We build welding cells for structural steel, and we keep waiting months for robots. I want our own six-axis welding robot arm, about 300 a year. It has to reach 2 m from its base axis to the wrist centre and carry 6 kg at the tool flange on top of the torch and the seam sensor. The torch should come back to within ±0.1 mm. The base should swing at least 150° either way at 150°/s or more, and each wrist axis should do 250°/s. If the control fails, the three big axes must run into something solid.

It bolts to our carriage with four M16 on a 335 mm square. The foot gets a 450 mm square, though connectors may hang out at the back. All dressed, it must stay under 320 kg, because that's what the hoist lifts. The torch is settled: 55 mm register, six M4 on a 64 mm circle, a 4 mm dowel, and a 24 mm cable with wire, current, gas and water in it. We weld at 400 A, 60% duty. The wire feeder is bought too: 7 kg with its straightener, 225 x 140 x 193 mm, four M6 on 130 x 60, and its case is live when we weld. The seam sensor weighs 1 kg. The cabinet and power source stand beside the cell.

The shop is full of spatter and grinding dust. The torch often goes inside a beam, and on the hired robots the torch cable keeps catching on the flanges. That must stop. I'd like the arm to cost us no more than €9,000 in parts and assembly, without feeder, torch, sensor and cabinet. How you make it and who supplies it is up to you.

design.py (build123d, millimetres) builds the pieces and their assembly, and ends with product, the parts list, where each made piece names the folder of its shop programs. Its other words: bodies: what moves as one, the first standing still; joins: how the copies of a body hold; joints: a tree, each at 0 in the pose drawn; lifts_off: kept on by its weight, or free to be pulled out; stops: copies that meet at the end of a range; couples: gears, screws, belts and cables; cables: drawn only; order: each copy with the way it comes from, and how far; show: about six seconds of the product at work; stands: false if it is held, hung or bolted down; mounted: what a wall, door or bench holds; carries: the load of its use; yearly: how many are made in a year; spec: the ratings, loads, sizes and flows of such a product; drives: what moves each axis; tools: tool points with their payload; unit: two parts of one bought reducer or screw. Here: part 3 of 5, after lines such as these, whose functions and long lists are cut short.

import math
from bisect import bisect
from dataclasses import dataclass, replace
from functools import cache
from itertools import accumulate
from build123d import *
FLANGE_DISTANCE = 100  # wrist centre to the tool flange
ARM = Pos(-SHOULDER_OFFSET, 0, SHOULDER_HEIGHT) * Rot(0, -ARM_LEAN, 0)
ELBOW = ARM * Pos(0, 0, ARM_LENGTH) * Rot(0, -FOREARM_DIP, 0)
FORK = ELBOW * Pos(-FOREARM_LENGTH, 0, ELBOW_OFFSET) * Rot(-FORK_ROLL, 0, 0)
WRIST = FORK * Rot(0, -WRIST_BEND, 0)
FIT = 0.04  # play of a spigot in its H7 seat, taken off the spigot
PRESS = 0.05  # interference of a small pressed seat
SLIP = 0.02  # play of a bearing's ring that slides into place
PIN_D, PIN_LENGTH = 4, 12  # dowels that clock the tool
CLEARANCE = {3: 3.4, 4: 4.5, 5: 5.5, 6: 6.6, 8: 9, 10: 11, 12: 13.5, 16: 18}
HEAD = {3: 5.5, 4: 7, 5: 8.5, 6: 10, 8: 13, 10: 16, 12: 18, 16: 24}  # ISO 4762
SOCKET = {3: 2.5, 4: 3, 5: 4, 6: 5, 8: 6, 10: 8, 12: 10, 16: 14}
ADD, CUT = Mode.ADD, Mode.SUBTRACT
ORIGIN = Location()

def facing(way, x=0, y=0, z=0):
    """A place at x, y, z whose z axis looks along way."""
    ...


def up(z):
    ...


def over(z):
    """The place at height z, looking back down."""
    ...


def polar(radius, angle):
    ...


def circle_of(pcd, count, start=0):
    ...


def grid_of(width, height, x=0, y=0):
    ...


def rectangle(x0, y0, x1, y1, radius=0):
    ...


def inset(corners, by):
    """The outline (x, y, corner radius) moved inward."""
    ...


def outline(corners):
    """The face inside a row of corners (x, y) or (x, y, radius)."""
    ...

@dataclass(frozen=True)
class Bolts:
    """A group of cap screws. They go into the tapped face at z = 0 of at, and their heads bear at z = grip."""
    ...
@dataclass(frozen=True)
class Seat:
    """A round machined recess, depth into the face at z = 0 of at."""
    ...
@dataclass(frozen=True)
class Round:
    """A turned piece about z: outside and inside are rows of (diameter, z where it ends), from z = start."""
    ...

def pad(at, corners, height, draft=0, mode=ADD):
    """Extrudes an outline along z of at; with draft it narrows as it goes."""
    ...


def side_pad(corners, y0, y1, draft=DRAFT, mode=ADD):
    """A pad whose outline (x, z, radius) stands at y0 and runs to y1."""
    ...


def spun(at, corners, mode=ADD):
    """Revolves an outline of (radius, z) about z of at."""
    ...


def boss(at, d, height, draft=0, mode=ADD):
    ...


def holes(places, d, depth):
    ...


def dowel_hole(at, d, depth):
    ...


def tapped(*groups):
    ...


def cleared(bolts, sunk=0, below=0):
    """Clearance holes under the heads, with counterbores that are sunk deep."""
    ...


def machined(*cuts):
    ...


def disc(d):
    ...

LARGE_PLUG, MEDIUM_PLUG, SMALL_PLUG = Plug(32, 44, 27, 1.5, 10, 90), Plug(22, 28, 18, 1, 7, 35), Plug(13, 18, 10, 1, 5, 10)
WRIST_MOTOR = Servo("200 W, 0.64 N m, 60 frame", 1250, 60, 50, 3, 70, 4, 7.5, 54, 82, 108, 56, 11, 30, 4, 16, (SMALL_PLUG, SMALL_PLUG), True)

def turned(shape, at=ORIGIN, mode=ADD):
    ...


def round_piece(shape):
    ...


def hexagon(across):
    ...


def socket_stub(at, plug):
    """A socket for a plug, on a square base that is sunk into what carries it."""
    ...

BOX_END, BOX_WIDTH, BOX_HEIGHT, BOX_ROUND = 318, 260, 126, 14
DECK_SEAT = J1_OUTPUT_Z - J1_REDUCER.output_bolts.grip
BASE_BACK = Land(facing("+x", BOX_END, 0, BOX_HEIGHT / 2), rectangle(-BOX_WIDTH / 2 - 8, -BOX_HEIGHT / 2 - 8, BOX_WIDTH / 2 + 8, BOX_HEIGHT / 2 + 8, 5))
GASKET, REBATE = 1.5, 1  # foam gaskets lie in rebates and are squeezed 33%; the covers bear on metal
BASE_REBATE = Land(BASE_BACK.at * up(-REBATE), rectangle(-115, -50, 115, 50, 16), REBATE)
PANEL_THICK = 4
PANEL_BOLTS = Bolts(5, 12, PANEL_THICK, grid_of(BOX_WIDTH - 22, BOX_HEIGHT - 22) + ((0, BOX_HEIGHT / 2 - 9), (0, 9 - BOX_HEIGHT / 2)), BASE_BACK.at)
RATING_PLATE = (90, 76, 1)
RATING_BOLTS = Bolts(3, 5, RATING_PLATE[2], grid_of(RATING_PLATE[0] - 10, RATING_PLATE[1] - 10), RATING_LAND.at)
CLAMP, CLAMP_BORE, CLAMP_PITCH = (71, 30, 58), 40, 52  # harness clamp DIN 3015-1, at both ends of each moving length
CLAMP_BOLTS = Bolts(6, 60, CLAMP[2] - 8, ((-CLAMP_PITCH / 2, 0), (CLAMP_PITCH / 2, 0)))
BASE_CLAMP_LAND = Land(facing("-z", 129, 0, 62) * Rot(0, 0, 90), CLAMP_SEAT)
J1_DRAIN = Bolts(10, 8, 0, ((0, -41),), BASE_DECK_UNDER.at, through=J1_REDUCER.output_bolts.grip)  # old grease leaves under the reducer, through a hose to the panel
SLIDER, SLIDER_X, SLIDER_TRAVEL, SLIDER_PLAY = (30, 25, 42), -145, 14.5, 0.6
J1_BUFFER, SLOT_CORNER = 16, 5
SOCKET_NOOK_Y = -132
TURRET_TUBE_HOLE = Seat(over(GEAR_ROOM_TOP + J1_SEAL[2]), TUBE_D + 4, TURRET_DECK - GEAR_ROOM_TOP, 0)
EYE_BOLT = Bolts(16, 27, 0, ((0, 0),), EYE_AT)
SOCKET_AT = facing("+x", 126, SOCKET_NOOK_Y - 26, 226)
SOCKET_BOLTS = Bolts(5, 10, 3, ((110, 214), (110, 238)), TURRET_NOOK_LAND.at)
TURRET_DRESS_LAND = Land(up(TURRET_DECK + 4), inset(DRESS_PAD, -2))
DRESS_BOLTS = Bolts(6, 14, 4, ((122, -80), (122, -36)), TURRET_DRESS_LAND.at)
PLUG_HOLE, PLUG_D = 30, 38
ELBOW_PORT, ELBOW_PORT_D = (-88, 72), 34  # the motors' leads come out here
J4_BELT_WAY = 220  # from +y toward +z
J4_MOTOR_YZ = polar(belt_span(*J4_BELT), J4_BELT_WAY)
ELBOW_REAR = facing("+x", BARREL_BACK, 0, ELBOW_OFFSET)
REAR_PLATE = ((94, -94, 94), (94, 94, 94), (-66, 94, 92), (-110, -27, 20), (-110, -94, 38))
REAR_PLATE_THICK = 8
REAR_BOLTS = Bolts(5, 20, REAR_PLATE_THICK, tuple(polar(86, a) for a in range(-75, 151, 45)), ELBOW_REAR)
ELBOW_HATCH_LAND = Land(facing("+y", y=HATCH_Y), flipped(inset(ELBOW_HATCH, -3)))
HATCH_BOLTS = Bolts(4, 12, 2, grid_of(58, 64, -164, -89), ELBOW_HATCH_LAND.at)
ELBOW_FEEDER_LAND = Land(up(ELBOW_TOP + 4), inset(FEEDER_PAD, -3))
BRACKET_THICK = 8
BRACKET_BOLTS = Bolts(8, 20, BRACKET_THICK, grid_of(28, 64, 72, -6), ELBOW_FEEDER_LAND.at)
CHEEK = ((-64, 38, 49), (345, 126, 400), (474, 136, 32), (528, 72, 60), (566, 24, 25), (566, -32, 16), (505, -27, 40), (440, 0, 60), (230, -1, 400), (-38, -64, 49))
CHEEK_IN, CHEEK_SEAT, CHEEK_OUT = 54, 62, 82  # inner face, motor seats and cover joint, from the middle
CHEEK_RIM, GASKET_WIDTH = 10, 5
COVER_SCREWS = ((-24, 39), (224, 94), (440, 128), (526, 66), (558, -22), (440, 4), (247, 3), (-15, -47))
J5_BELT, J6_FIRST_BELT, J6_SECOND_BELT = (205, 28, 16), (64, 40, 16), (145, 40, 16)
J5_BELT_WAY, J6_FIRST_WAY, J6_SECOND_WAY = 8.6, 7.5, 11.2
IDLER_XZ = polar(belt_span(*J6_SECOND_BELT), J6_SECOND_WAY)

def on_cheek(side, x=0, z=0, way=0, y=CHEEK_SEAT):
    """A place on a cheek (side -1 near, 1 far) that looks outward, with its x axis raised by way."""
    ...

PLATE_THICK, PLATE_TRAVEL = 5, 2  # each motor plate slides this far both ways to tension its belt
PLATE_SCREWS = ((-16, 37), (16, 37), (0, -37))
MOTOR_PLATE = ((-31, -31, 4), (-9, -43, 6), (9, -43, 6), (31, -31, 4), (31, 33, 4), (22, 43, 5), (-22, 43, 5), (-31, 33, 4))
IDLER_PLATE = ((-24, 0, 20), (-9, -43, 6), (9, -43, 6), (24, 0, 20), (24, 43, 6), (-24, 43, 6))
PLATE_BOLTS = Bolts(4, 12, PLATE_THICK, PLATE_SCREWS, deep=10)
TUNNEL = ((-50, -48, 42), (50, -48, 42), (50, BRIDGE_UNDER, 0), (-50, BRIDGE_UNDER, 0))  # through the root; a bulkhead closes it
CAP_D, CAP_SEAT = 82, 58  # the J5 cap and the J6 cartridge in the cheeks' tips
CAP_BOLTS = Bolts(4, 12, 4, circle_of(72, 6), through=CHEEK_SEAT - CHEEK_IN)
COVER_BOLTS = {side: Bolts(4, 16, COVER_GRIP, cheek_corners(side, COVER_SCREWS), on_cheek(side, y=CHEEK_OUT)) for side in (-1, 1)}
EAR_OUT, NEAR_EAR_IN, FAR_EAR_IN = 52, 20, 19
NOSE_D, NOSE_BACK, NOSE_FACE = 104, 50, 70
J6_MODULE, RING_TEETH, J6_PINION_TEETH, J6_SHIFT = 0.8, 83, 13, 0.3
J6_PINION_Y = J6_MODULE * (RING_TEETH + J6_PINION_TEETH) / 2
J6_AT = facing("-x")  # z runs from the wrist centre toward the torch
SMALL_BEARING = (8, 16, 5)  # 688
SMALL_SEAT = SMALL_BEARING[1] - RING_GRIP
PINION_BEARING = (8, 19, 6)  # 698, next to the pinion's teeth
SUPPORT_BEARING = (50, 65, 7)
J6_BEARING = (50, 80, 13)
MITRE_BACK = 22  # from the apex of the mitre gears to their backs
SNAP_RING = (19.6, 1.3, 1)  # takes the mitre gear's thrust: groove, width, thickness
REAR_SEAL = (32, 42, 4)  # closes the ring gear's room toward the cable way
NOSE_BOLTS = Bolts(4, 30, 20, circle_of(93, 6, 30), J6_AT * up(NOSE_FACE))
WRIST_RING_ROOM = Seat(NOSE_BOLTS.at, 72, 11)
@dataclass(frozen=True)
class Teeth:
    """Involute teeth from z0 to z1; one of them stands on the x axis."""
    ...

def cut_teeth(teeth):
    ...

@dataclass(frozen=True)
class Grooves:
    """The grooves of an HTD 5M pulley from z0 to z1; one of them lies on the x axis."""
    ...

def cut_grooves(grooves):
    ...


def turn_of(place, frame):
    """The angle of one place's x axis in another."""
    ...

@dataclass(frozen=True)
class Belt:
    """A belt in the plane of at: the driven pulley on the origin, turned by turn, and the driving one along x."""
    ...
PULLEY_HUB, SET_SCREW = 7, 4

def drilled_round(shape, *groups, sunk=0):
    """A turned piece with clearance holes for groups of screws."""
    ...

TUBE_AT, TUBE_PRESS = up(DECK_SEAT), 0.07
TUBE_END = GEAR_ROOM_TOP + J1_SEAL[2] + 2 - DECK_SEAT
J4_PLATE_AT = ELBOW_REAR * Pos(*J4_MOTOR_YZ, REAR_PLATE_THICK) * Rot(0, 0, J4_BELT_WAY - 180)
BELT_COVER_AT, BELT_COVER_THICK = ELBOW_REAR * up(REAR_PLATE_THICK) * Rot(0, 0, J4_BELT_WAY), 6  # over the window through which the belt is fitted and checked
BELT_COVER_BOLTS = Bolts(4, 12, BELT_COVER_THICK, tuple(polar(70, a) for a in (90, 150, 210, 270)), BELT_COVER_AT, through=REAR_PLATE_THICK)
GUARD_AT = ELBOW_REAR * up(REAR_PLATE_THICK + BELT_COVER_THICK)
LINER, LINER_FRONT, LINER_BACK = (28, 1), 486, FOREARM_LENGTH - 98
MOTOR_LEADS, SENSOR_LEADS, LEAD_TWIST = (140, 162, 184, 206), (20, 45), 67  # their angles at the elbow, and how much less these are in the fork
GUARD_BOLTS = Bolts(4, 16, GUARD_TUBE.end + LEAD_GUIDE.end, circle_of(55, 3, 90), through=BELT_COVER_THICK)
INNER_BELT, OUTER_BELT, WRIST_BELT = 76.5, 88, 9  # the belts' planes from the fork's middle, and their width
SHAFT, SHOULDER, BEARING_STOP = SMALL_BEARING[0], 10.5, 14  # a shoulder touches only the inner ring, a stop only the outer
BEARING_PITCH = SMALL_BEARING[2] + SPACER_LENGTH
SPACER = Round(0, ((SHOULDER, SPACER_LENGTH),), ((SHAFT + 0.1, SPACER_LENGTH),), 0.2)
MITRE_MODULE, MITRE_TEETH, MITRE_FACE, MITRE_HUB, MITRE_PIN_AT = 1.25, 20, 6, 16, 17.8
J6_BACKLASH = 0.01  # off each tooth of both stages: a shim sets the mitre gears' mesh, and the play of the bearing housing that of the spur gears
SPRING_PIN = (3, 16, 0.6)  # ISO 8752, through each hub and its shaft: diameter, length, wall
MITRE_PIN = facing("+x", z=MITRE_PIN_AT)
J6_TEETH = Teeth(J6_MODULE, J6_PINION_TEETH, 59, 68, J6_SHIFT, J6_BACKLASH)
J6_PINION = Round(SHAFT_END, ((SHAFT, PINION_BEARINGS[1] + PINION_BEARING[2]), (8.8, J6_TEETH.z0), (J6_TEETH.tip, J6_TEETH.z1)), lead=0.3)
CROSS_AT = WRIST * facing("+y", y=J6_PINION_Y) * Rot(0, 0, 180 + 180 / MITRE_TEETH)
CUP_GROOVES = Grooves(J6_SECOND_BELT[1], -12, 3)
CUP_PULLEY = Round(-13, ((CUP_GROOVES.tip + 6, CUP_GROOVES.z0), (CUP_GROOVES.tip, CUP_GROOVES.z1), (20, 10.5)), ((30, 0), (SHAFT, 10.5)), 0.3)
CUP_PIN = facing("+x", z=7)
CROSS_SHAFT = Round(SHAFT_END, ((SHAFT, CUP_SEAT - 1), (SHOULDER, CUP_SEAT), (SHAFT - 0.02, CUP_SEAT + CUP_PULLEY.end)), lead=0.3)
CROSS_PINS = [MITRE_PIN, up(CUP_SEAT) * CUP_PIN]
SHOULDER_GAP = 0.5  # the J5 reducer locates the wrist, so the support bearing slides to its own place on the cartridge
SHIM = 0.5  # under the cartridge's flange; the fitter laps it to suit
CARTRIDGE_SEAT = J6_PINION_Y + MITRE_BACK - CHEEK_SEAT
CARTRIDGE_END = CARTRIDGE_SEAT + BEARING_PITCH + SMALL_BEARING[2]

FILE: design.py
CARTRIDGE = Round(EAR_OUT - SUPPORT_BEARING[2] - CHEEK_SEAT, ((SUPPORT_BEARING[0] - SLIP, EAR_OUT - CHEEK_SEAT + SHOULDER_GAP), (54, CHEEK_IN - CHEEK_SEAT - 0.8), (CAP_SEAT - FIT, SHIM), (CAP_D, CAP_BOLTS.grip), (26, CARTRIDGE_END)), ((44, CARTRIDGE_SEAT), (SMALL_SEAT, CARTRIDGE_SEAT + SMALL_BEARING[2]), (BEARING_STOP, CARTRIDGE_SEAT + BEARING_PITCH), (SMALL_SEAT, CARTRIDGE_END)), 0.3)
PIN_WAYS = [Seat(Rot(0, 0, round(turn_of(CROSS_AT, FORK * on_cheek(1))) + turn) * facing("+x", CAP_SEAT / 2, 0, J6_PINION_Y + MITRE_PIN_AT - CHEEK_SEAT), 4, 10, 0) for turn in (0, 180)]  # for the mitre gear's pin, and a drift
JACK_HOLES = Bolts(4, 0, 0, circle_of(72, 2, 90), up(CAP_BOLTS.grip), through=CAP_BOLTS.grip - SHIM)  # two screws draw the cartridge out

SECOND_AT = on_cheek(1, way=J6_SECOND_WAY, y=INNER_BELT)
J6_SECOND_DRIVE = Belt(*J6_SECOND_BELT, WRIST_BELT, SECOND_AT, turn_of(CROSS_AT, FORK * SECOND_AT))
IDLER_PULLEY_AT = J6_SECOND_DRIVE.driver * up(-5.5)
FIRST_AT = on_cheek(1, *IDLER_XZ, J6_FIRST_WAY, OUTER_BELT)
J6_FIRST_DRIVE = Belt(*J6_FIRST_BELT, WRIST_BELT, FIRST_AT, turn_of(IDLER_PULLEY_AT, FIRST_AT))
J6_ROTOR_AT = J6_FIRST_DRIVE.driver * up(CHEEK_SEAT - OUTER_BELT)
IDLER_GROOVES = Grooves(J6_SECOND_DRIVE.driving, 0, 11.5), Grooves(J6_FIRST_DRIVE.driven, 11.5, BEARING_PITCH + SMALL_BEARING[2])
IDLER = Round(0, tuple((grooves.tip, grooves.z1) for grooves in IDLER_GROOVES), ((SMALL_SEAT, SMALL_BEARING[2]), (BEARING_STOP, BEARING_PITCH), (SMALL_SEAT, IDLER_GROOVES[1].z1)), 0.3)
STUB_SEAT, STUB_SHOULDER, CLIP = 14, 4, (5, 11, 0.7)  # E-clip DIN 6799: groove, outside, thickness
CLIP_AT = STUB_SHOULDER + IDLER.end

IDLER_STUB = Round(-PLATE_THICK, ((STUB_SEAT + PRESS, 0), (20, STUB_SHOULDER - 1), (SHOULDER, STUB_SHOULDER), (SHAFT, CLIP_AT + 2)), lead=0.3)
CLIP_GROOVE = (CLIP[0], CLIP_AT, CLIP_AT + CLIP[2] + 0.05)

NOSE_AT = J6_AT * up(NOSE_FACE + 2)  # the rear face of the crossed roller bearing
BUSH_D, BUSH_NECK, BUSH_BORE = 34, REAR_SEAL[0], 30
MESH_PLAY, BEARING_NIP = 0.2, 0.2  # play of the housing's spigot; gap under the cap, which bears on the split outer ring alone
RING_GEAR_TEETH = Teeth(J6_MODULE, RING_TEETH, -12.5, -4.5, -J6_SHIFT, J6_BACKLASH)
RING_GEAR = Round(RING_GEAR_TEETH.z0, ((RING_GEAR_TEETH.tip, RING_GEAR_TEETH.z1), (56, 0), (J6_BEARING[0] - FIT, 3)), ((51, -8), (BUSH_NECK + 0.2, 3)), 0.3)
RING_BOLTS = Bolts(4, 20, 11.5, circle_of(42, 6, 30), over(3.5))
CAP_UNDER = J6_BEARING[2] + 1.5
BEARING_HOUSING = Round(-3.5, ((WRIST_RING_ROOM.d - MESH_PLAY, -2), (NOSE_D, CAP_UNDER - BEARING_NIP)), ((69, 0), (J6_BEARING[1], CAP_UNDER - BEARING_NIP)), 0.3)
J6_SEAL = (72, 82, 5)
BEARING_CAP = Round(J6_BEARING[2], ((J6_BEARING[1] - FIT, CAP_UNDER), (NOSE_D, 22)), ((J6_SEAL[0] + 1, 22 - J6_SEAL[2]), (J6_SEAL[1], 22)), 0.3)
HOUSING_BOLTS, CAP_SUNK = NOSE_BOLTS.seen_from(NOSE_AT), 4
FLANGE_FACE = FLANGE_DISTANCE - NOSE_FACE - 2
# The tool flange locates on 55 h7 outside or 45 H7 inside, is clocked by a 4 H7 dowel hole, and has six M4 holes, 10 deep. It enters its seal from the seal's back.
TOOL_FLANGE = Round(3.5, ((J6_BEARING[0], J6_BEARING[2]), (58, J6_BEARING[2] + 1), (J6_SEAL[0], FLANGE_FACE), (55 - 0.02, FLANGE_FACE + 4)), ((BUSH_D, FLANGE_FACE - 4), (BUSH_BORE, FLANGE_FACE - 2), (45, FLANGE_FACE + 4)), cone=(J6_BEARING[2] + 1, 68.6, 3))
TOOL_PIN = Pos(*polar(31, 30))  # in the flange's face
TOOL_BOLTS = Bolts(4, 20, 12, circle_of(64, 6), up(FLANGE_FACE), deep=10)
WRIST_BUSH = Round(-20, ((BUSH_NECK, TOOL_FLANGE.start), (BUSH_D + 0.03, FLANGE_FACE - 4)), ((27, FLANGE_FACE - 4),), cone=(-20, 29.2, 3))  # its step is trapped behind the ring gear


def cross_holes(d, *places):
    """The holes of spring pins, right across a diameter."""
    holes([at * up(d / 2) for at in places], SPRING_PIN[0], d)


def make_spacer():
    return round_piece(SPACER)


def make_mitre_gear():
    """A stock mitre gear, lapped with its mate, with its apex on the origin; a gap between its teeth lies on the x axis."""
    r, lean = MITRE_MODULE * MITRE_TEETH / 2, math.sqrt(0.5)
    toe, root = 1 - MITRE_FACE * lean / r, 1.25 * MITRE_MODULE * lean
    like = Teeth(MITRE_MODULE, MITRE_TEETH / lean, 0, 0, backlash=J6_BACKLASH)
    heights = [k * MITRE_MODULE for k in (-1.5, -0.6, 0.2, 1)]
    flank = [(r + h * lean, (r / lean + h) * math.sin(math.radians(like.half_angle(r / lean + h))), r - h * lean) for h in heights]
    heel = flank + [(x, -y, z) for x, y, z in flank[::-1]]
    tooth = Solid.make_loft([Wire.make_polygon([Vector(p) * k for p in heel]) for k in (1, toe)], ruled=True)
    heel_root, back = (r - root, r + root), r + root + 1
    with BuildPart() as gear:
        spun(ORIGIN, [(SHAFT / 2, heel_root[1] * toe), (heel_root[0] * toe, heel_root[1] * toe), heel_root, (heel_root[0] - 1, back), (MITRE_HUB / 2, back), (MITRE_HUB / 2, MITRE_BACK - 1), (SHOULDER / 2, MITRE_BACK - 1), (SHOULDER / 2, MITRE_BACK), (SHAFT / 2, MITRE_BACK)])
        add([tooth.moved(Rot(0, 0, 360 * (k + 0.5) / MITRE_TEETH)) for k in range(MITRE_TEETH)])
        cross_holes(MITRE_HUB, MITRE_PIN)
    return gear.part


def make_j6_pinion():
    with BuildPart() as pinion:
        turned(J6_PINION)
        cut_teeth(J6_TEETH)
        cross_holes(SHAFT, MITRE_PIN)
    return pinion.part


def make_cross_shaft():
    with BuildPart() as shaft:
        turned(CROSS_SHAFT)
        cross_holes(SHAFT, *CROSS_PINS)
    return shaft.part


def make_cup_pulley():
    with BuildPart() as pulley:
        turned(CUP_PULLEY)
        cut_grooves(CUP_GROOVES)
        cross_holes(CUP_PULLEY.outside[-1][0], CUP_PIN)
    return pulley.part


def make_j6_cartridge():
    with BuildPart() as cartridge:
        turned(CARTRIDGE)
        cleared(CAP_BOLTS)
        machined(*PIN_WAYS)
        tapped(JACK_HOLES)
    return cartridge.part


def make_idler():
    with BuildPart() as idler:
        turned(IDLER)
        for grooves in IDLER_GROOVES:
            cut_grooves(grooves)
    return idler.part


def make_idler_stub():
    with BuildPart() as stub:
        turned(IDLER_STUB)
        spun(ORIGIN, rectangle(CLIP_GROOVE[0] / 2, CLIP_GROOVE[1], SHAFT, CLIP_GROOVE[2]), CUT)
    return stub.part


def make_ring_gear():
    with BuildPart() as gear:
        turned(RING_GEAR)
        cut_teeth(RING_GEAR_TEETH)
        cleared(RING_BOLTS)
    return gear.part


def make_bearing_housing():
    return drilled_round(BEARING_HOUSING, HOUSING_BOLTS)


def make_bearing_cap():
    return drilled_round(BEARING_CAP, HOUSING_BOLTS, sunk=CAP_SUNK)


def make_tool_flange():
    with BuildPart() as flange:
        turned(TOOL_FLANGE)
        tapped(RING_BOLTS, TOOL_BOLTS)
        dowel_hole(up(FLANGE_FACE) * TOOL_PIN, PIN_D, PIN_LENGTH / 2)
    return flange.part


def make_wrist_bush():
    return round_piece(WRIST_BUSH)


# ---------------------------------------------------------------- standard parts
def make_bearing_ring(size, outer, gap=0.2):
    """One ring of a bearing (bore, outside, width)."""
    bore, outside, width = size
    if size in (SMALL_BEARING, PINION_BEARING):
        race = 10.6 if size == SMALL_BEARING else 11.5
        return round_piece(Round(0, ((outside if outer else race, width),), ((race + 2 * gap if outer else bore, width),), 0.2))
    pitch, ridge, middle = (bore + outside) / 4, 0.22 * width, width / 2
    side, seat = (pitch + gap / 2, outside / 2) if outer else (pitch - gap / 2, bore / 2)
    with BuildPart() as ring:
        spun(ORIGIN, [(seat, 0, 0.5), (side, 0), (side, middle - ridge), (side + ridge, middle), (side, middle + ridge), (side, width), (seat, width, 0.5)])
    return ring.part


@cache
def make_cap_screw(size, length):
    """ISO 4762."""
    r, head, tip = size / 2, HEAD[size] / 2, 0.12 * size
    with BuildPart() as screw:
        spun(ORIGIN, [(0, -length), (r - tip, -length), (r, tip - length), (r, 0), (head, 0), (head, size - tip), (head - tip, size), (0, size)])
        pad(up(size), hexagon(SOCKET[size]), -0.55 * size, mode=CUT)
    return screw.part


def make_set_screw(length):
    """ISO 4026."""
    r = SET_SCREW / 2
    with BuildPart() as screw:
        spun(ORIGIN, [(0, -length), (r - 0.5, -length), (r, 0.5 - length), (r, 0), (0, 0)])
        pad(ORIGIN, hexagon(r), -r, mode=CUT)
    return screw.part


def make_e_clip():
    with BuildPart() as clip:
        turned(Round(0, ((CLIP[1], CLIP[2]),), ((CLIP[0], CLIP[2]),), 0.1))
        pad(ORIGIN, rectangle(0, -0.41 * CLIP[0], CLIP[1], 0.41 * CLIP[0]), CLIP[2], mode=CUT)
    return clip.part


def make_snap_ring():
    groove, width, thickness = SNAP_RING
    with BuildPart() as ring:
        turned(Round(0, ((groove, thickness),), ((groove - 2 * width, thickness),), 0))
        pad(ORIGIN, rectangle(0, -width, groove, width), thickness, mode=CUT)
    return ring.part


def make_dowel(d, length):
    return round_piece(Round(0, ((d, length),)))


def make_spring_pin():
    d, length, wall = SPRING_PIN
    with BuildPart() as pin:
        turned(Round(-length / 2, ((d, length / 2),), ((d - 2 * wall, length / 2),), 0.2))
        pad(up(-length / 2), rectangle(-0.2, 0, 0.2, d), length, mode=CUT)
    return pin.part


def make_lock_nut(thread, height):
    with BuildPart() as nut:
        pad(ORIGIN, hexagon(thread + 5), height)
        boss(ORIGIN, thread, height, mode=CUT)
    return nut.part


def make_eye_bolt():
    """DIN 580 M16."""
    with BuildPart() as eye:
        spun(ORIGIN, [(0, -EYE_BOLT.length), (7, -EYE_BOLT.length), (8, 1 - EYE_BOLT.length), (8, 0), (17.5, 0), (17.5, 6), (11, 12), (0, 12)])
        with Locations(facing("-y", z=31)):
            Torus(24.5, 7)
    return eye.part


# ---------------------------------------------------------------- sheet pieces
@dataclass(frozen=True)
class Plate:
    """A flat piece on z = 0, with round holes (x, y, d), windows and tapped holes."""
    thickness: float
    corners: tuple
    holes: tuple = ()
    windows: tuple = ()
    threads: tuple = ()


def clear_of(bolts):
    return tuple((x, y, CLEARANCE[bolts.size]) for x, y in bolts.points)


def slot(x, y, width, travel):
    return rectangle(x - travel - width / 2, y - width / 2, x + travel + width / 2, y + width / 2, width / 2)


def centred(width, height, radius, x=0, y=0):
    return rectangle(x - width / 2, y - height / 2, x + width / 2, y + height / 2, radius)


def flatted(radius, flat, way=0):
    """A disc that is cut back to flat on the side toward way."""
    corners = ((-radius, -radius, radius), (flat, -radius, flat), (flat, radius, flat), (-radius, radius, radius))
    return tuple((*tuple(Vector(x, y).rotate(Axis.Z, way))[:2], r) for x, y, r in corners)


def flat_piece(plate):
    with BuildPart() as piece:
        pad(ORIGIN, plate.corners, plate.thickness)
        for x, y, d in plate.holes:
            boss(Pos(x, y), d, plate.thickness, mode=CUT)
        for window in plate.windows:
            pad(ORIGIN, window, plate.thickness, mode=CUT)
        tapped(*plate.threads)
    return piece.part


@dataclass(frozen=True)
class Angle:
    """A bent bracket. Its outer corner lies on the y axis, the foot runs toward -x and the leg stands along z; the bend's inner radius is one thickness."""
    thickness: float
    width: float
    foot: float
    leg: float
    corner: float
    bolts: Bolts
    hole: float
    hole_at: float


def angle_piece(angle):
    t, half = angle.thickness, angle.width / 2
    with BuildPart() as bracket:
        side_pad(((-angle.foot, 0), (0, 0, 2 * t), (0, angle.leg), (-t, angle.leg), (-t, t, t), (-angle.foot, t)), -half, half, 0)
        fillet(bracket.edges().filter_by(Axis.X).group_by(Axis.Z)[-1], angle.corner)
        cleared(angle.bolts)
        holes([facing("+x", z=angle.hole_at)], angle.hole, t)
    return bracket.part


# The connector panel: X1 motor power and brakes, X2 encoders, X3 wire feeder, shielding gas, the grease drain of J1
PANEL_AT = BASE_BACK.at
PANEL_FACE = PANEL_AT * up(PANEL_THICK)
DRAIN_NIPPLE = 20
POWER_X, SIGNAL_X, BATTERY_X = -38, -88, 14
FEEDER_SOCKET_XY, GAS_XY, DRAIN_XY, GAS_THREAD = (70, 20), (70, -24), (97, -22), 16
POWER_LENGTH, SIGNAL_LENGTH = 93, 73  # of the heavy-duty connectors' hoods: sizes 16 B and 10 B
HOOD_WIDTH, HOOD_HEIGHT, HOUSING_FLANGE, HOUSING_CUT = 43, 78, 4.5, 35
CONNECTOR_SIZES = ((POWER_X, POWER_LENGTH), (SIGNAL_X, SIGNAL_LENGTH))
CONNECTOR_BOLTS = {length: Bolts(4, 8, HOUSING_FLANGE, grid_of(32, length + 10), through=PANEL_THICK) for _, length in CONNECTOR_SIZES}
BATTERY_BOLTS = Bolts(4, 6, 2, grid_of(30, 80), through=PANEL_THICK)
LUG = (8, 1.6, 18, 4.2)  # ring terminal of the earth lead: palm width and thickness, length, barrel
EARTH_BOLT = Bolts(4, 6, LUG[1], (((POWER_X + SIGNAL_X) / 2, 38),), over(0), through=PANEL_THICK)
EARTH_AT = EARTH_BOLT.on(PANEL_AT).mouths[0] * Rot(0, 0, -90)
BOARD, BOARD_THICK, STANDOFF = (60, 84), 1.6, (4.2, 25)
BOARD_BOLTS = Bolts(3, 6, BOARD_THICK, grid_of(50, 74), over(BOARD_THICK))
BOARD_AT = PANEL_FACE * Pos(BATTERY_X, 0, -STANDOFF[1] - BOARD_THICK)
BOARD_SOCKET, CELL_X = (-24, 18), 9.2
HOLDER_PEGS = tuple((x + side * 6, side * 23.24, 2.64) for x in (-CELL_X, CELL_X) for side in (-1, 1))  # of two AA holders
PANEL_OUTLINE = centred(BOX_WIDTH - 6, BOX_HEIGHT - 4, 9)
CONNECTOR_PANEL = Plate(
    PANEL_THICK,
    PANEL_OUTLINE,
    (*clear_of(PANEL_BOLTS), (*FEEDER_SOCKET_XY, LARGE_PLUG.thread + 0.5), (*GAS_XY, GAS_THREAD + 0.5), (*DRAIN_XY, GAS_THREAD + 0.5), *((BATTERY_X + x, y, STANDOFF[0]) for x, y in BOARD_BOLTS.points)),
    (*(centred(HOUSING_CUT, length - 7, 2, x) for x, length in CONNECTOR_SIZES), centred(38, 64, 4, BATTERY_X)),
    (EARTH_BOLT, *(bolts.on(Pos(x, 0, PANEL_THICK)) for bolts, x in (*((CONNECTOR_BOLTS[length], x) for x, length in CONNECTOR_SIZES), (BATTERY_BOLTS, BATTERY_X)))),
)
PANEL_GASKET = Plate(GASKET, inset(BASE_REBATE.corners, 0.2), (), (inset(BASE_REBATE.corners, 4),))
BATTERY_COVER = Plate(BATTERY_BOLTS.grip, centred(48, 92, 4), clear_of(BATTERY_BOLTS))
BATTERY_BOARD = Plate(BOARD_THICK, centred(*BOARD, 3), (*((x, y, 3.2) for x, y in BOARD_BOLTS.points), *HOLDER_PEGS))
RATING = Plate(RATING_PLATE[2], centred(*RATING_PLATE[:2], 3), clear_of(RATING_BOLTS))

HOSE_D, HOSE_THREAD = 34, 40
HOSE_BRACKET_AT = TURRET_DRESS_LAND.at * Pos(152, -58)
HOSE_BRACKET = Angle(DRESS_BOLTS.grip, 66, 42, 90, 24, DRESS_BOLTS.seen_from(HOSE_BRACKET_AT), HOSE_THREAD + 0.5, 58)
HOSE_AT = HOSE_BRACKET_AT * facing("+x", z=HOSE_BRACKET.hole_at)
SOCKET_BRACKET_AT = facing("-y", SOCKET_AT.position.X, SOCKET_NOOK_Y, SOCKET_AT.position.Z)
SOCKET_BRACKET = Angle(SOCKET_BOLTS.grip, 38, 26, 45, 8, SOCKET_BOLTS.seen_from(SOCKET_BRACKET_AT), LARGE_PLUG.thread + 0.5, SOCKET_NOOK_Y - SOCKET_AT.position.Y)

HATCH_CENTRE = (-164, -89)
HATCH_AT = ELBOW_HATCH_LAND.at * Pos(*HATCH_CENTRE)
JUNCTION, JUNCTION_SLEEVES, SLEEVE_D, SLEEVE_LENGTH = (40, 46, 26), ((0, -12), (0, 12)), 18, 22
JUNCTION_BOLTS = Bolts(3, 8, HATCH_BOLTS.grip, ((-16, 0), (16, 0)))
HATCH = Plate(HATCH_BOLTS.grip, centred(70, 76, 10), (*((x - HATCH_CENTRE[0], y - HATCH_CENTRE[1], d) for x, y, d in clear_of(HATCH_BOLTS)), *clear_of(JUNCTION_BOLTS), *((x, y, SLEEVE_D + 0.5) for x, y in JUNCTION_SLEEVES)))
J4_PLATE_BOLTS = replace(PLATE_BOLTS, through=REAR_PLATE_THICK).on(J4_PLATE_AT)
REAR = Plate(REAR_PLATE_THICK, REAR_PLATE, (*clear_of(REAR_BOLTS), (*J4_MOTOR_YZ, 52)), (flatted(64, 46, J4_BELT_WAY),), tuple(bolts.seen_from(ELBOW_REAR) for bolts in (J4_PLATE_BOLTS, BELT_COVER_BOLTS)))
BELT_COVER = Plate(BELT_COVER_THICK, flatted(76, 54), (*clear_of(BELT_COVER_BOLTS), (0, 0, 44.5)), (), (GUARD_BOLTS.on(GUARD_AT).seen_from(BELT_COVER_AT),))
# Two soft plates keep dust out of J1 and of the fork; the lines are threaded through them before their contacts are fitted
J1_LINES = ((18, -6, 10), (12, -18, 6), (-18, -3, 10), (-13, -17, 6), (3, 3, 13), (0, -18, 11), (-10, 15, 8), (6, 18, 8))  # x, y and diameter in the cable tube
TUBE_CAP, TUBE_CAP_AT = Plate(8, disc(TURRET_TUBE_HOLE.d + 0.6), J1_LINES), TUBE_AT * up(TUBE_END + 1)
BULKHEAD_AT, BULKHEAD_LEADS = facing("+x", 490), 26
BULKHEAD = Plate(8, TUNNEL, ((0, 0, LINER[0] - 1), *((*polar(BULKHEAD_LEADS, angle - LEAD_TWIST), 6) for angle in SENSOR_LEADS)))
PLATE_SLOTS = tuple(slot(x, y, CLEARANCE[PLATE_BOLTS.size], PLATE_TRAVEL) for x, y in PLATE_SCREWS)
SMALL_MOTOR_BOLTS = WRIST_MOTOR.bolts(12, PLATE_THICK)
MOTOR_SLIDE = Plate(PLATE_THICK, MOTOR_PLATE, ((0, 0, WRIST_MOTOR.pilot + 0.2),), PLATE_SLOTS, (SMALL_MOTOR_BOLTS,))
IDLER_SLIDE = Plate(PLATE_THICK, IDLER_PLATE, ((0, 0, STUB_SEAT),), PLATE_SLOTS)
COVER_GASKET = Plate(GASKET, CHEEK, tuple((x, y, COVER_BOLTS[-1].size) for x, y in COVER_SCREWS), (inset(CHEEK, GASKET_WIDTH),))  # notched for the screws
CARTRIDGE_SHIM = Plate(SHIM, disc(CAP_D), ((0, 0, CAP_SEAT + 0.3), *clear_of(CAP_BOLTS)))

# The feeder's drive carries the welding current, so a plate, four bushes and four caps insulate its case and its bolts from the arm. Each bush reaches on into the feeder's plastic foot.
INSULATOR_THICK, BUSH_COLLAR, BUSH_LAP, FEEDER_FOOT = 2, 3, 6, 22
FEEDER_AT = ELBOW_FEEDER_LAND.at * Pos(108, 0, BRACKET_THICK + INSULATOR_THICK)
FEEDER_BOLTS = Bolts(6, 45, BUSH_COLLAR + BRACKET_THICK + INSULATOR_THICK + FEEDER_FOOT, grid_of(130, 60, 98), over(FEEDER_FOOT), through=8)
BRACKET_FRONT, BRACKET_BACK, BRACKET_HALF = 46, 284, 55
BRACKET = rectangle(BRACKET_FRONT, -BRACKET_HALF, BRACKET_BACK, BRACKET_HALF, 6)
RIB_START, RIB_WIDTH, RIB_DEPTH = 112, 12, 12
BRACKET_HOLE = CLEARANCE[BRACKET_BOLTS.size]
BRACKET_HOLES = [Pos(mouth.position.X, mouth.position.Y, BRACKET_THICK) for bolts in (BRACKET_BOLTS, FEEDER_BOLTS.on(FEEDER_AT)) for mouth in bolts.seen_from(ELBOW_FEEDER_LAND.at).mouths]
INSULATOR = Plate(INSULATOR_THICK, centred(168, 2 * BRACKET_HALF, 6, 92), tuple((x, y, BRACKET_HOLE) for x, y in FEEDER_BOLTS.points))


def make_connector_panel():
    return flat_piece(CONNECTOR_PANEL)


def make_panel_gasket():
    return flat_piece(PANEL_GASKET)


def make_battery_cover():
    return flat_piece(BATTERY_COVER)


def make_battery_board():
    return flat_piece(BATTERY_BOARD)


def make_rating_plate():
    return flat_piece(RATING)


def make_hose_bracket():
    return angle_piece(HOSE_BRACKET)


def make_socket_bracket():
    return angle_piece(SOCKET_BRACKET)


def make_hatch():
    return flat_piece(HATCH)


def make_rear_plate():
    return flat_piece(REAR)


def make_belt_cover():
    return flat_piece(BELT_COVER)


def make_tube_cap():
    return flat_piece(TUBE_CAP)


def make_fork_bulkhead():
    return flat_piece(BULKHEAD)


def make_motor_plate():
    return flat_piece(MOTOR_SLIDE)


def make_idler_plate():
    return flat_piece(IDLER_SLIDE)


def make_cover_gasket():
    return flat_piece(COVER_GASKET)


def make_cartridge_shim():
    return flat_piece(CARTRIDGE_SHIM)


def make_insulator():
    return flat_piece(INSULATOR)


def make_feeder_bracket():
    """A plate on the feeder pad, with two ribs under the part that overhangs the elbow."""
    with BuildPart() as bracket:
        pad(up(-RIB_DEPTH), BRACKET, RIB_DEPTH + BRACKET_THICK)
        pad(ORIGIN, rectangle(BRACKET_FRONT, -BRACKET_HALF, RIB_START, BRACKET_HALF), -RIB_DEPTH, mode=CUT)
        pad(ORIGIN, rectangle(RIB_START, RIB_WIDTH - BRACKET_HALF, BRACKET_BACK, BRACKET_HALF - RIB_WIDTH), -RIB_DEPTH, mode=CUT)
        holes(BRACKET_HOLES, BRACKET_HOLE, BRACKET_THICK)
    return bracket.part


# ---------------------------------------------------------------- bought fittings
def make_connector_housing(length):
    """The panel half of a heavy-duty connector, with its two latches."""
    end = length / 2
    with BuildPart() as housing:
        pad(ORIGIN, centred(HOOD_WIDTH, length + 20, 5), HOUSING_FLANGE)
        pad(ORIGIN, centred(HOOD_WIDTH, length, 6), 26)
        pad(ORIGIN, centred(HOUSING_CUT - 1, length - 9, 2), -16)
        for side in (-1, 1):
            pad(facing("+x", -HOOD_WIDTH / 2 - 2), ((side * (end - 16), 14, 3), (side * (end - 8), 14, 3), (side * (end - 3), 44, 3), (side * (end - 14), 44, 3)), HOOD_WIDTH + 4)
        pad(up(26), centred(HOOD_WIDTH, length, 6), 30, mode=CUT)
        cleared(CONNECTOR_BOLTS[length])
    return housing.part


def make_connector_hood(length):
    with BuildPart() as hood:
        pad(up(26), centred(HOOD_WIDTH, length, 6), 20)
        loft([up(z) * outline(centred(HOOD_WIDTH, across, 6)) for z, across in ((46, length), (HOOD_HEIGHT, 46))])
        pad(up(HOOD_HEIGHT), hexagon(33), 8)
        turned(Round(HOOD_HEIGHT + 8, ((30, HOOD_HEIGHT + 24),), lead=3))
    return hood.part


def make_panel_socket():
    """A round socket that goes in from behind a panel, whose back lies on z = 0."""
    return round_piece(Round(-13, ((22, -3), (32, 0), (LARGE_PLUG.thread, PANEL_THICK + 3 + LARGE_PLUG.stub))))


def make_gas_union():
    with BuildPart() as union:
        turned(Round(-14, ((GAS_THREAD, 22),), ((8, 22),)))
        pad(ORIGIN, hexagon(19), 7)
        boss(ORIGIN, 8, 7, mode=CUT)
    return union.part


def make_drain_nipple():
    with BuildPart() as nipple:
        pad(ORIGIN, hexagon(13), 16)
        turned(Round(-J1_DRAIN.length, ((J1_DRAIN.size, 0), (12, DRAIN_NIPPLE))))
        holes([up(DRAIN_NIPPLE)], 8, 16)
        holes([up(DRAIN_NIPPLE)], 6, DRAIN_NIPPLE + J1_DRAIN.length)
    return nipple.part


def make_drain_plug():
    """Taken out of the drain's union while J1 is greased."""
    return round_piece(Round(6, ((8.05, 22), (12, 34))))


def make_hose_fitting():
    with BuildPart() as fitting:
        pad(ORIGIN, hexagon(46), 7)
        turned(Round(-13, ((HOSE_THREAD, 0), (44, 34))))
        turned(Round(-13, ((HOSE_D - 0.5, 7), (HOSE_D + 1, 34)), lead=0), mode=CUT)
    return fitting.part


def make_junction_block():
    """Splits the arm's two cables into the leads of four motors. It is moulded on them, with a sleeve for each cable."""
    with BuildPart() as block:
        pad(ORIGIN, centred(*JUNCTION[:2], 10), -JUNCTION[2])
        for x, y in JUNCTION_SLEEVES:
            boss(Pos(x, y), SLEEVE_D, SLEEVE_LENGTH, 3)
        tapped(JUNCTION_BOLTS)
    return block.part


def make_harness_clamp():
    """Pipe clamp, DIN 3015."""
    with BuildPart() as clamp:
        pad(ORIGIN, centred(*CLAMP[:2], 6), CLAMP[2])
        boss(facing("-y", 0, CLAMP[1] / 2, CLAMP[2] / 2), CLAMP_BORE, CLAMP[1], mode=CUT)
        cleared(CLAMP_BOLTS, CLAMP[2] - CLAMP_BOLTS.grip)
    return clamp.part


def make_j1_buffer():
    with BuildPart() as buffer:
        pad(ORIGIN, centred(J1_BUFFER, J1_BUFFER, SLOT_CORNER), SLIDER[2])
    return buffer.part


def make_blanking_plug():
    with BuildPart() as plug:
        spun(ORIGIN, [(0, 1), (PLUG_HOLE / 2 - 3, 1), (PLUG_HOLE / 2 - 3, -8), (PLUG_HOLE / 2 - 0.5, -8), (PLUG_HOLE / 2 + 0.7, -6), (PLUG_HOLE / 2 + 0.1, -6), (PLUG_HOLE / 2 + 0.1, 0), (PLUG_D / 2, 0), (PLUG_D / 2, 4, 2), (0, 4)])
    return plug.part


def make_cable_bush():
    return round_piece(Round(0, ((ELBOW_PORT_D + 1, 12),), ((ELBOW_PORT_D - 5, 12),), 0.8))


def make_insulating_bush():
    end = BUSH_COLLAR + BRACKET_THICK + INSULATOR_THICK + BUSH_LAP
    return round_piece(Round(0, ((18, BUSH_COLLAR), (BRACKET_HOLE - 0.2, end)), ((FEEDER_BOLTS.size + 0.2, end),), 0.2))


def make_bolt_cap():
    size = FEEDER_BOLTS.size
    with BuildPart() as cap:
        spun(ORIGIN, [(HEAD[size] / 2 - 0.2, 0), (8, 0), (8, size + 2.5, 2), (0, size + 2.5), (0, size + 0.5), (HEAD[size] / 2 - 0.2, size + 0.5)])
    return cap.part


def make_earth_lug():
    palm, thick, length, barrel = LUG
    end = length - palm / 2
    with BuildPart() as lug:
        pad(ORIGIN, ((-palm / 2, -palm / 2, palm / 2), (palm / 2, -palm / 2, 0), (end - 6, -1.5, 0), (end - 6, 1.5, 0), (palm / 2, palm / 2, 0), (-palm / 2, palm / 2, palm / 2)), thick)
        turned(Round(0, ((barrel, 7),), ((2.6, 7),), 0), facing("+x", end - 7, 0, barrel / 2 + 0.1))
        boss(ORIGIN, EARTH_BOLT.size + 0.3, thick, mode=CUT)
    return lug.part


def make_standoff():
    return round_piece(Round(0, ((STANDOFF[0], STANDOFF[1]),), ((BOARD_BOLTS.size, STANDOFF[1]),), 0))


# ---------------------------------------------------------------- wire feeder
FEEDER, FEEDER_WALL = (225, 140, 193), 3
FEEDER_WINDOW = rectangle(73, 80, 183, 140, 10)
WIRE_HEIGHT = 100
FEEDER_OUTLET, FEEDER_INLET = facing("-x", z=WIRE_HEIGHT), facing("+x", FEEDER[0], 0, WIRE_HEIGHT + 6)
OUTLET_LENGTH, OUTLET_THREAD, COUPLING_LENGTH = 44, 33, 112
STRAIGHTENER_LENGTH, INLET_LENGTH, INLET_THREAD, INLET_BOSS = 124, 86, 16, 12
FEEDER_SOCKETS = [facing("-x", -2, -34, 176), facing("-x", -2, -28, 44)]  # torch signal, control
WELD_STUD, FEEDER_GAS = facing("-x", 0, 40, 46), facing("-x", 0, 10, 42)
FEEDER_WATER = [facing("-x", 0, 34, 74), facing("-x", 0, 16, 66)]  # flow and return
WATER_OUTLETS = [facing("-x", 0, y, WIRE_HEIGHT + 35) for y in (10, -10)]  # flow and return go on to the two tails of the torch cable
TAIL_LENGTH = 14
TAIL_STUBS = [FEEDER_OUTLET * up(OUTLET_LENGTH + 58) * Rot(0, 0, turn) * Pos(0, 16) * Rot(-135, 0, 0) for turn in (20, -20)]
STUD_LENGTH = 26
SHANK_THREAD, SHANK_LENGTH, NIPPLE_THREAD, END_PLATE = 16, 24, 12, 10  # the Euro socket's shank, and the quick coupling's


def make_feeder_foot():
    length, width, _ = FEEDER
    with BuildPart() as foot:
        pad(ORIGIN, rectangle(4, 6 - width / 2, length - 8, width / 2 - 6, 8), FEEDER_FOOT)
        for y in (-42, 30):
            turned(Round(0, ((18, 10), (10, 26))), facing("+x", length - 9, y, FEEDER_FOOT / 2))
        cleared(FEEDER_BOLTS)
        holes([Pos(x, y) * over(0) for x, y in FEEDER_BOLTS.points], BRACKET_HOLE, BUSH_LAP)
    return foot.part

def make_feeder_case():
    (length, width, height), wall = FEEDER, FEEDER_WALL
    section = ((-width / 2, FEEDER_FOOT, 4), (width / 2, FEEDER_FOOT, 4), (width / 2, height, 14), (-width / 2, height, 14))
    with BuildPart() as case:
        pad(facing("+x"), section, length)
        fillet(case.faces().filter_by(Axis.X).edges(), 3)
        pad(facing("+x", wall), inset(section, wall), length - 2 * wall, mode=CUT)
        side_pad(FEEDER_WINDOW, -width / 2, wall - width / 2, 0, CUT)
        pad(up(height - 1), rectangle(0, -14, length, -12), 1, mode=CUT)  # seam of the door
        for x in (54, 174):
            pad(up(height), centred(40, 22, 4, x, -36), 7, 10)
        for at in FEEDER_SOCKETS:
            socket_stub(at, LARGE_PLUG)
        boss(FEEDER_INLET, 28, -INLET_BOSS)
        holes([FEEDER_INLET], INLET_THREAD, INLET_BOSS)
        holes([FEEDER_OUTLET], SHANK_THREAD + 0.5, wall)
        for mouth in FEEDER_BOLTS.mouths:
            boss(mouth, 14, -FEEDER_BOLTS.through)  # weld nuts
        tapped(FEEDER_BOLTS)
    return case.part


def make_feeder_window():
    with BuildPart() as window:
        side_pad(inset(FEEDER_WINDOW, 0.2), -FEEDER[1] / 2, FEEDER_WALL - FEEDER[1] / 2, 0)
        side_pad(inset(FEEDER_WINDOW, -6), FEEDER_WALL - FEEDER[1] / 2, FEEDER_WALL + 1.5 - FEEDER[1] / 2, 0)  # glued on from inside
    return window.part


def make_feeder_drive():
    """Drive plate with four rolls, two pressure arms and the geared motor."""
    floor, roll = FEEDER_FOOT + FEEDER_WALL, 36
    with BuildPart() as drive:
        side_pad(rectangle(FEEDER_WALL, floor + 2, FEEDER[0] - INLET_BOSS - 2, 150, 4), 8, 18, 0)
        boss(facing("+y", 128, 18, 68), 76, 46)
        pad(FEEDER_OUTLET * over(-FEEDER_WALL), centred(30, 30, 3), SHANK_LENGTH - FEEDER_WALL)
        holes([FEEDER_OUTLET], SHANK_THREAD, SHANK_LENGTH)
        for x, outer in ((98, 62), (158, 194)):
            for z in (WIRE_HEIGHT - roll / 2 - 0.5, WIRE_HEIGHT + roll / 2 + 0.5):
                turned(Round(-8, ((16, -6), (roll, 12), (14, 20))), facing("-y", x, 0, z))
            side_pad(rectangle(min(x, outer) - 8, 139, max(x, outer) + 8, 149, 3), -16, 8, 0)
            turned(Round(0, ((8, 8), (20, 30))), Pos(outer, -4, 149))
    return drive.part


def make_feeder_terminals():
    """The brass Euro socket of the torch, on a plate with the welding stud and the nipples for gas and water."""
    with BuildPart() as terminals:
        pad(facing("-x"), ((-56, 30, 8), (0, 30, 8), (26, WIRE_HEIGHT + 46, 12), (-28, WIRE_HEIGHT + 46, 12)), 3)
        turned(Round(-SHANK_LENGTH, ((SHANK_THREAD, 0), (44, 12), (36, OUTLET_LENGTH - 14), (OUTLET_THREAD, OUTLET_LENGTH)), ((5, OUTLET_LENGTH),)), FEEDER_OUTLET)
        turned(Round(0, ((26, 8), (22, STUD_LENGTH))), WELD_STUD)
        for at in (FEEDER_GAS, *FEEDER_WATER, *WATER_OUTLETS):
            turned(Round(0, ((14, 8), (11, STUD_LENGTH))), at)
    return terminals.part


def make_stud_boot():
    with BuildPart() as boot:
        spun(ORIGIN, [(12.2, 3), (15, 3), (15, STUD_LENGTH + 2, 6), (11, STUD_LENGTH + 12), (9, STUD_LENGTH + 12), (8, STUD_LENGTH + 0.5), (10.3, STUD_LENGTH + 0.5), (10.3, 8.5), (12.2, 8.5)])
    return boot.part


def make_straightener():
    """Five rolls that straighten the drum's wire."""
    with BuildPart() as straightener:
        pad(facing("+x", FEEDER[0], 0, WIRE_HEIGHT), centred(44, 54, 6), 8)
        boss(FEEDER_INLET, INLET_THREAD, -INLET_BOSS)
        side_pad(rectangle(FEEDER[0], WIRE_HEIGHT - 26, FEEDER[0] + STRAIGHTENER_LENGTH, WIRE_HEIGHT + 28, 4), 6, 16, 0)
        pad(FEEDER_INLET * up(STRAIGHTENER_LENGTH - END_PLATE), rectangle(-16, -30, 16, 32, 5), END_PLATE)
        for k in range(5):
            turned(Round(-6, ((10, -4), (24, 8), (10, 14))), facing("-y", FEEDER[0] + 24 + 18.5 * k, 0, WIRE_HEIGHT + (15 if k % 2 else -10)))
        turned(Round(0, ((7, 12), (16, 22))), facing("-z", FEEDER[0] + 62, 11, WIRE_HEIGHT - 25))
        holes([FEEDER_INLET * up(8)], 4, 8 + INLET_BOSS)
        holes([FEEDER_INLET * up(STRAIGHTENER_LENGTH)], NIPPLE_THREAD, END_PLATE)
    return straightener.part


def make_inlet_coupling():
    return round_piece(Round(-END_PLATE, ((NIPPLE_THREAD, 0), (14, 16), (22, 28), (19, 54), (23, 66), (16, INLET_LENGTH)), ((4, INLET_LENGTH),), 1))


def make_torch_coupling():
    """The torch cable's Euro plug, with the stubs of its two water tails."""
    with BuildPart() as plug:
        turned(Round(0, ((46, 22), (38, 86), (33, COUPLING_LENGTH)), ((OUTLET_THREAD, 14), (5, COUPLING_LENGTH)), 1.5))
        for at in TAIL_STUBS:
            boss((FEEDER_OUTLET * up(OUTLET_LENGTH - 14)).inverse() * at * up(-2), 10, TAIL_LENGTH + 2)
    return plug.part


def make_coupling_nut():
    with BuildPart() as nut:
        pad(up(COUPLING_LENGTH), hexagon(34), 14)
        boss(up(COUPLING_LENGTH), TORCH_CABLE + 1, 14, mode=CUT)
    return nut.part


# ---------------------------------------------------------------- torch and seam sensor; z runs from the tool flange to the work
TOOL = WRIST * NOSE_AT * up(FLANGE_FACE)
TORCH_CABLE, TORCH_D, NECK_D = 24, 58, 27
MOUNT_SPIGOT, MOUNT_LENGTH = 48, 30
# The shock sensor sits on the mount's spigot, clocked by a dowel and held by three screws in steel inserts; another dowel clocks the seam sensor's bracket
MOUNT_BOLTS = [Bolts(5, 16, 9, ((0, 0),), Rot(0, 0, turn) * facing("+x", MOUNT_SPIGOT / 2, 0, 23), through=10) for turn in (80, 200, 320)]
MOUNT_PIN = Pos(*polar(19.5, 140), MOUNT_LENGTH)
SHOCK_START, SHOCK_END, TORCH_END, NUT_END = TOOL_BOLTS.grip, 84, 296, 328
BEND_START, BEND_RADIUS, BEND_ANGLE = 556, 130, 22
NECK_END_AT = Pos(0, BEND_RADIUS, BEND_START) * Rot(-BEND_ANGLE, 0, 0) * Pos(0, -BEND_RADIUS, 46)
NOZZLE_LENGTH = 72
WATER_FROM = [Rot(0, 0, a) * facing("+x", 42, 0, z) for a, z in ((20, 34), (20, 66))]  # bypass hoses round the shock sensor
WATER_TO = [Rot(0, 0, a) * facing("+x", TORCH_D / 2, 0, z) for a, z in ((85, 128), (60, 112))]
NIPPLE = 6
SENSOR, SENSOR_AT = (57, 132, 126), Pos(76.5, -50, 100)
SENSOR_SOCKETS = [SENSOR_AT * over(-2) * Pos(0, y) for y in (-23, 31)]
SADDLE_AT, SADDLE_LENGTH, SADDLE_HALF, SADDLE_GAP = up(140), 80, 54, 1
SENSOR_SIDE = SENSOR_AT.position.X - SENSOR[0] / 2
SADDLE = ((SADDLE_GAP, SADDLE_HALF, 0), (SADDLE_GAP, -SADDLE_HALF, 0), (SENSOR_SIDE - 8, -SADDLE_HALF, 10), (SENSOR_SIDE - 8, -108, 0), (SENSOR_SIDE, -108, 0), (SENSOR_SIDE, SADDLE_HALF, 6))
SADDLE_CAP = ((-SADDLE_GAP, SADDLE_HALF, 0), (-18, SADDLE_HALF, 6), (-38, 20, 12), (-38, -20, 12), (-18, -SADDLE_HALF, 6), (-SADDLE_GAP, -SADDLE_HALF, 0))
SADDLE_BOLTS = Bolts(5, 30, 19, grid_of(84, 50), facing("+x", -SADDLE_GAP, 0, SADDLE_LENGTH / 2))
SENSOR_BOLTS = Bolts(4, 16, 8, grid_of(24, 56, 86), facing("-x", SENSOR_SIDE, 0, SADDLE_LENGTH / 2))
SADDLE_PIN = facing("+x", TORCH_D / 2, 0, SADDLE_LENGTH / 2)


def make_torch_mount():
    with BuildPart() as mount:
        turned(Round(0, ((78, TOOL_BOLTS.grip), (MOUNT_SPIGOT - FIT, MOUNT_LENGTH)), ((55, 4.5), (BUSH_BORE, MOUNT_LENGTH))))
        cleared(TOOL_BOLTS.on(up(-FLANGE_FACE)))
        holes([TOOL_PIN * over(0), MOUNT_PIN], PIN_D, PIN_LENGTH / 2 + 0.5)
        tapped(*MOUNT_BOLTS)
    return mount.part


def make_shock_sensor():
    bellows = ((84, 44), (74, 48), (84, 54), (74, 58), (84, 76), (70, SHOCK_END))
    with BuildPart() as sensor:
        turned(Round(SHOCK_START, ((56, SHOCK_START + 5), *bellows), ((MOUNT_SPIGOT, MOUNT_LENGTH), (BUSH_BORE, 60), (5, SHOCK_END)), 1.5))
        holes([MOUNT_PIN * over(0)], PIN_D, PIN_LENGTH / 2 + 0.5)
        for bolts in MOUNT_BOLTS:
            cleared(bolts, 10, 1)
        for at in WATER_FROM:
            boss(at * up(-2), 12, NIPPLE + 2)
    return sensor.part


def make_torch_body():
    with BuildPart() as torch:
        turned(Round(SHOCK_END, ((TORCH_D, TORCH_END),), ((5, TORCH_END - 50), (NECK_D, TORCH_END)), 2))
        holes([SADDLE_AT * SADDLE_PIN], PIN_D, PIN_LENGTH / 2)
        for at in WATER_TO:
            boss(at * up(-2), 12, NIPPLE + 2)
    return torch.part


def make_torch_nut():
    with BuildPart() as nut:
        spun(ORIGIN, [(NECK_D / 2, TORCH_END), (TORCH_D / 2, TORCH_END), (TORCH_D / 2, TORCH_END + 16, 6), (22, NUT_END, 3), (NECK_D / 2, NUT_END)])
        holes([Pos(x, y, NUT_END) for x, y in circle_of(TORCH_D + 5, 10)], 9, NUT_END - TORCH_END - 4)
    return nut.part


def make_torch_neck():
    ring = outline(disc(NECK_D)) - outline(disc(5))
    with BuildPart() as neck:
        extrude(up(TORCH_END - 50) * ring, amount=BEND_START - TORCH_END + 50)
        revolve(up(BEND_START) * ring, Axis((0, BEND_RADIUS, BEND_START), (-1, 0, 0)), BEND_ANGLE)
        turned(Round(-46, ((NECK_D, 0), (16, 30), (8, NOZZLE_LENGTH - 2)), ((5, 30), (1.4, NOZZLE_LENGTH - 2)), 0), NECK_END_AT)  # gas diffuser and contact tip
    return neck.part


def make_torch_nozzle():
    with BuildPart() as nozzle:
        spun(ORIGIN, [(8, 0), (15.5, 0, 1), (15.5, 22), (14, 22), (14, 25), (15, 25), (15, 44, 30), (10, NOZZLE_LENGTH), (8.5, NOZZLE_LENGTH), (12.5, 42), (12.5, 14), (8, 14)])
    return nozzle.part


def sensor_windows():
    return [SENSOR_AT * Pos(0, y, SENSOR[2]) for y in (-38, 34)]


def make_sensor_case():
    thick, width, length = SENSOR
    with BuildPart() as case:
        pad(SENSOR_AT, centred(thick, width, 5), length)
        pad(SENSOR_AT * up(length - 6), centred(thick + 3, width + 4, 5), 6)  # holder of the spatter windows
        pad(SENSOR_AT * up(6), centred(thick - 26, width - 10, 4), length - 18, mode=CUT)
        holes(sensor_windows(), 30, 3)
        holes([SENSOR_AT * facing("+x", thick / 2, y, z) for y, z in grid_of(width - 20, length - 26, 0, length / 2 - 3)], 6, 1.5)
        for at in SENSOR_SOCKETS:
            socket_stub(at, SMALL_PLUG)
        tapped(SENSOR_BOLTS.on(SADDLE_AT))
    return case.part


def make_sensor_window():
    return round_piece(Round(-3, ((30, -1),), lead=0))


def make_sensor_bracket():
    with BuildPart() as bracket:
        pad(ORIGIN, SADDLE, SADDLE_LENGTH)
        boss(ORIGIN, TORCH_D, SADDLE_LENGTH, mode=CUT)
        cleared(SADDLE_BOLTS, SENSOR_SIDE + SADDLE_GAP - SADDLE_BOLTS.grip)
        cleared(SENSOR_BOLTS)
        holes([SADDLE_PIN * up(SENSOR_SIDE - TORCH_D / 2)], PIN_D, SENSOR_SIDE)
    return bracket.part


def make_clamp_cap():
    with BuildPart() as cap:
        pad(ORIGIN, SADDLE_CAP, SADDLE_LENGTH)
        boss(ORIGIN, TORCH_D, SADDLE_LENGTH, mode=CUT)
        tapped(SADDLE_BOLTS)
    return cap.part


# ---------------------------------------------------------------- cables
LINKS = {"base": ORIGIN, "turret": ORIGIN, "arm": ARM, "elbow": ELBOW, "forearm": FORK, "wrist": WRIST, "flange": TOOL}


def via(link, *points):
    """Corners of a cable's way, in the frame of a link."""
    return [(link, (LINKS[link] * Pos(*point)).position) for point in points]


def out_of(link, at, start, lead):
    """The first two corners: start along z of at, and lead further on."""
    return [(link, (LINKS[link] * at * up(z)).position) for z in (start, start + lead)]


def into(link, at, start, lead):
    return out_of(link, at, start, lead)[::-1]


def beside(way, u, v):
    """The way of one strand in a bundle, u and v off its middle."""
    points = [point for _, point in way]
    legs = [(b - a).normalized() for a, b in zip(points, points[1:])]
    across = legs[0].cross(Vector(0, 0, 1)).normalized()
    off = across * u + across.cross(legs[0]) * v
    strand = [points[0] + off]
    for point, before, after in zip(points[1:], legs, legs[1:] + legs[-1:]):
        mitre = (before + after).normalized()
        strand.append(point + off - before * (off.dot(mitre) / before.dot(mitre)))
        off -= mitre * (2 * off.dot(mitre))
    return [(link, point) for (link, _), point in zip(way, strand)]


def cable(d, way, finish="black rubber"):
    """A cable along a row of corners, each rounded as widely as its neighbours allow."""
    points = [point for _, point in way]
    legs = [b - a for a, b in zip(points, points[1:])]
    turns = [0, *(math.tan(math.radians(a.get_angle(b)) / 2) for a, b in zip(legs, legs[1:])), 0]
    radii = [leg.length / max(a + b, 1e-6) for leg, a, b in zip(legs, turns, turns[1:])]
    marks = [(way[0][0], points[0], legs[0])]
    for k in range(1, len(legs)):
        radius, a, b = min(radii[k - 1], radii[k], 16 * d + 60), legs[k - 1].normalized(), legs[k].normalized()
        crown = [(points[k] + (b - a).normalized() * (radius * (math.hypot(1, turns[k]) - 1)), a + b)] if turns[k] > 0.3 else []
        marks += [(way[k][0], *mark) for mark in ((points[k] - a * (radius * turns[k]), a), *crown, (points[k] + b * (radius * turns[k]), b))]
    marks = [mark for mark, following in zip(marks, marks[1:] + [(None, points[-1])]) if (mark[1] - following[1]).length > 2] + [(way[-1][0], points[-1], legs[-1])]
    return {"d": d, "finish": finish, "through": [[link, [round(v, 2) for v in point], [round(v, 4) for v in heading.normalized()]] for link, point, heading in marks]}


def to_motor(link, at, motor, socket, lead):
    return into(link, at * motor.sockets[socket], motor.plugs[socket].length, lead)


def through_clamp(link, land, way):
    """The middle of a harness clamp's bore, from face to face; way is 1 along its y axis."""
    return via(link, *((land.at * Pos(0, side * way * CLAMP[1] / 2, CLAMP[2] / 2)).position for side in (-1, 1)))


def through_j1(line, start, top):
    """From the back of the connector panel, through the clamp under the deck and up the cable tube."""
    x, y, _ = J1_LINES[line]
    clamped = [(link, point + Vector(0, y, x) * 0.72) for link, point in through_clamp("base", BASE_CLAMP_LAND, 1)]
    _, side, level = clamped[0][1]
    way = out_of("base", PANEL_FACE * Pos(*start) * over(0), 16, 40) + via("base", (186, side, level)) + clamped + via("base", (x, y, level), (x, y, DECK_SEAT + 4))
    return way + via("turret", (x, y, TUBE_CAP_AT.position.Z + TUBE_CAP.thickness), (x, y, top))
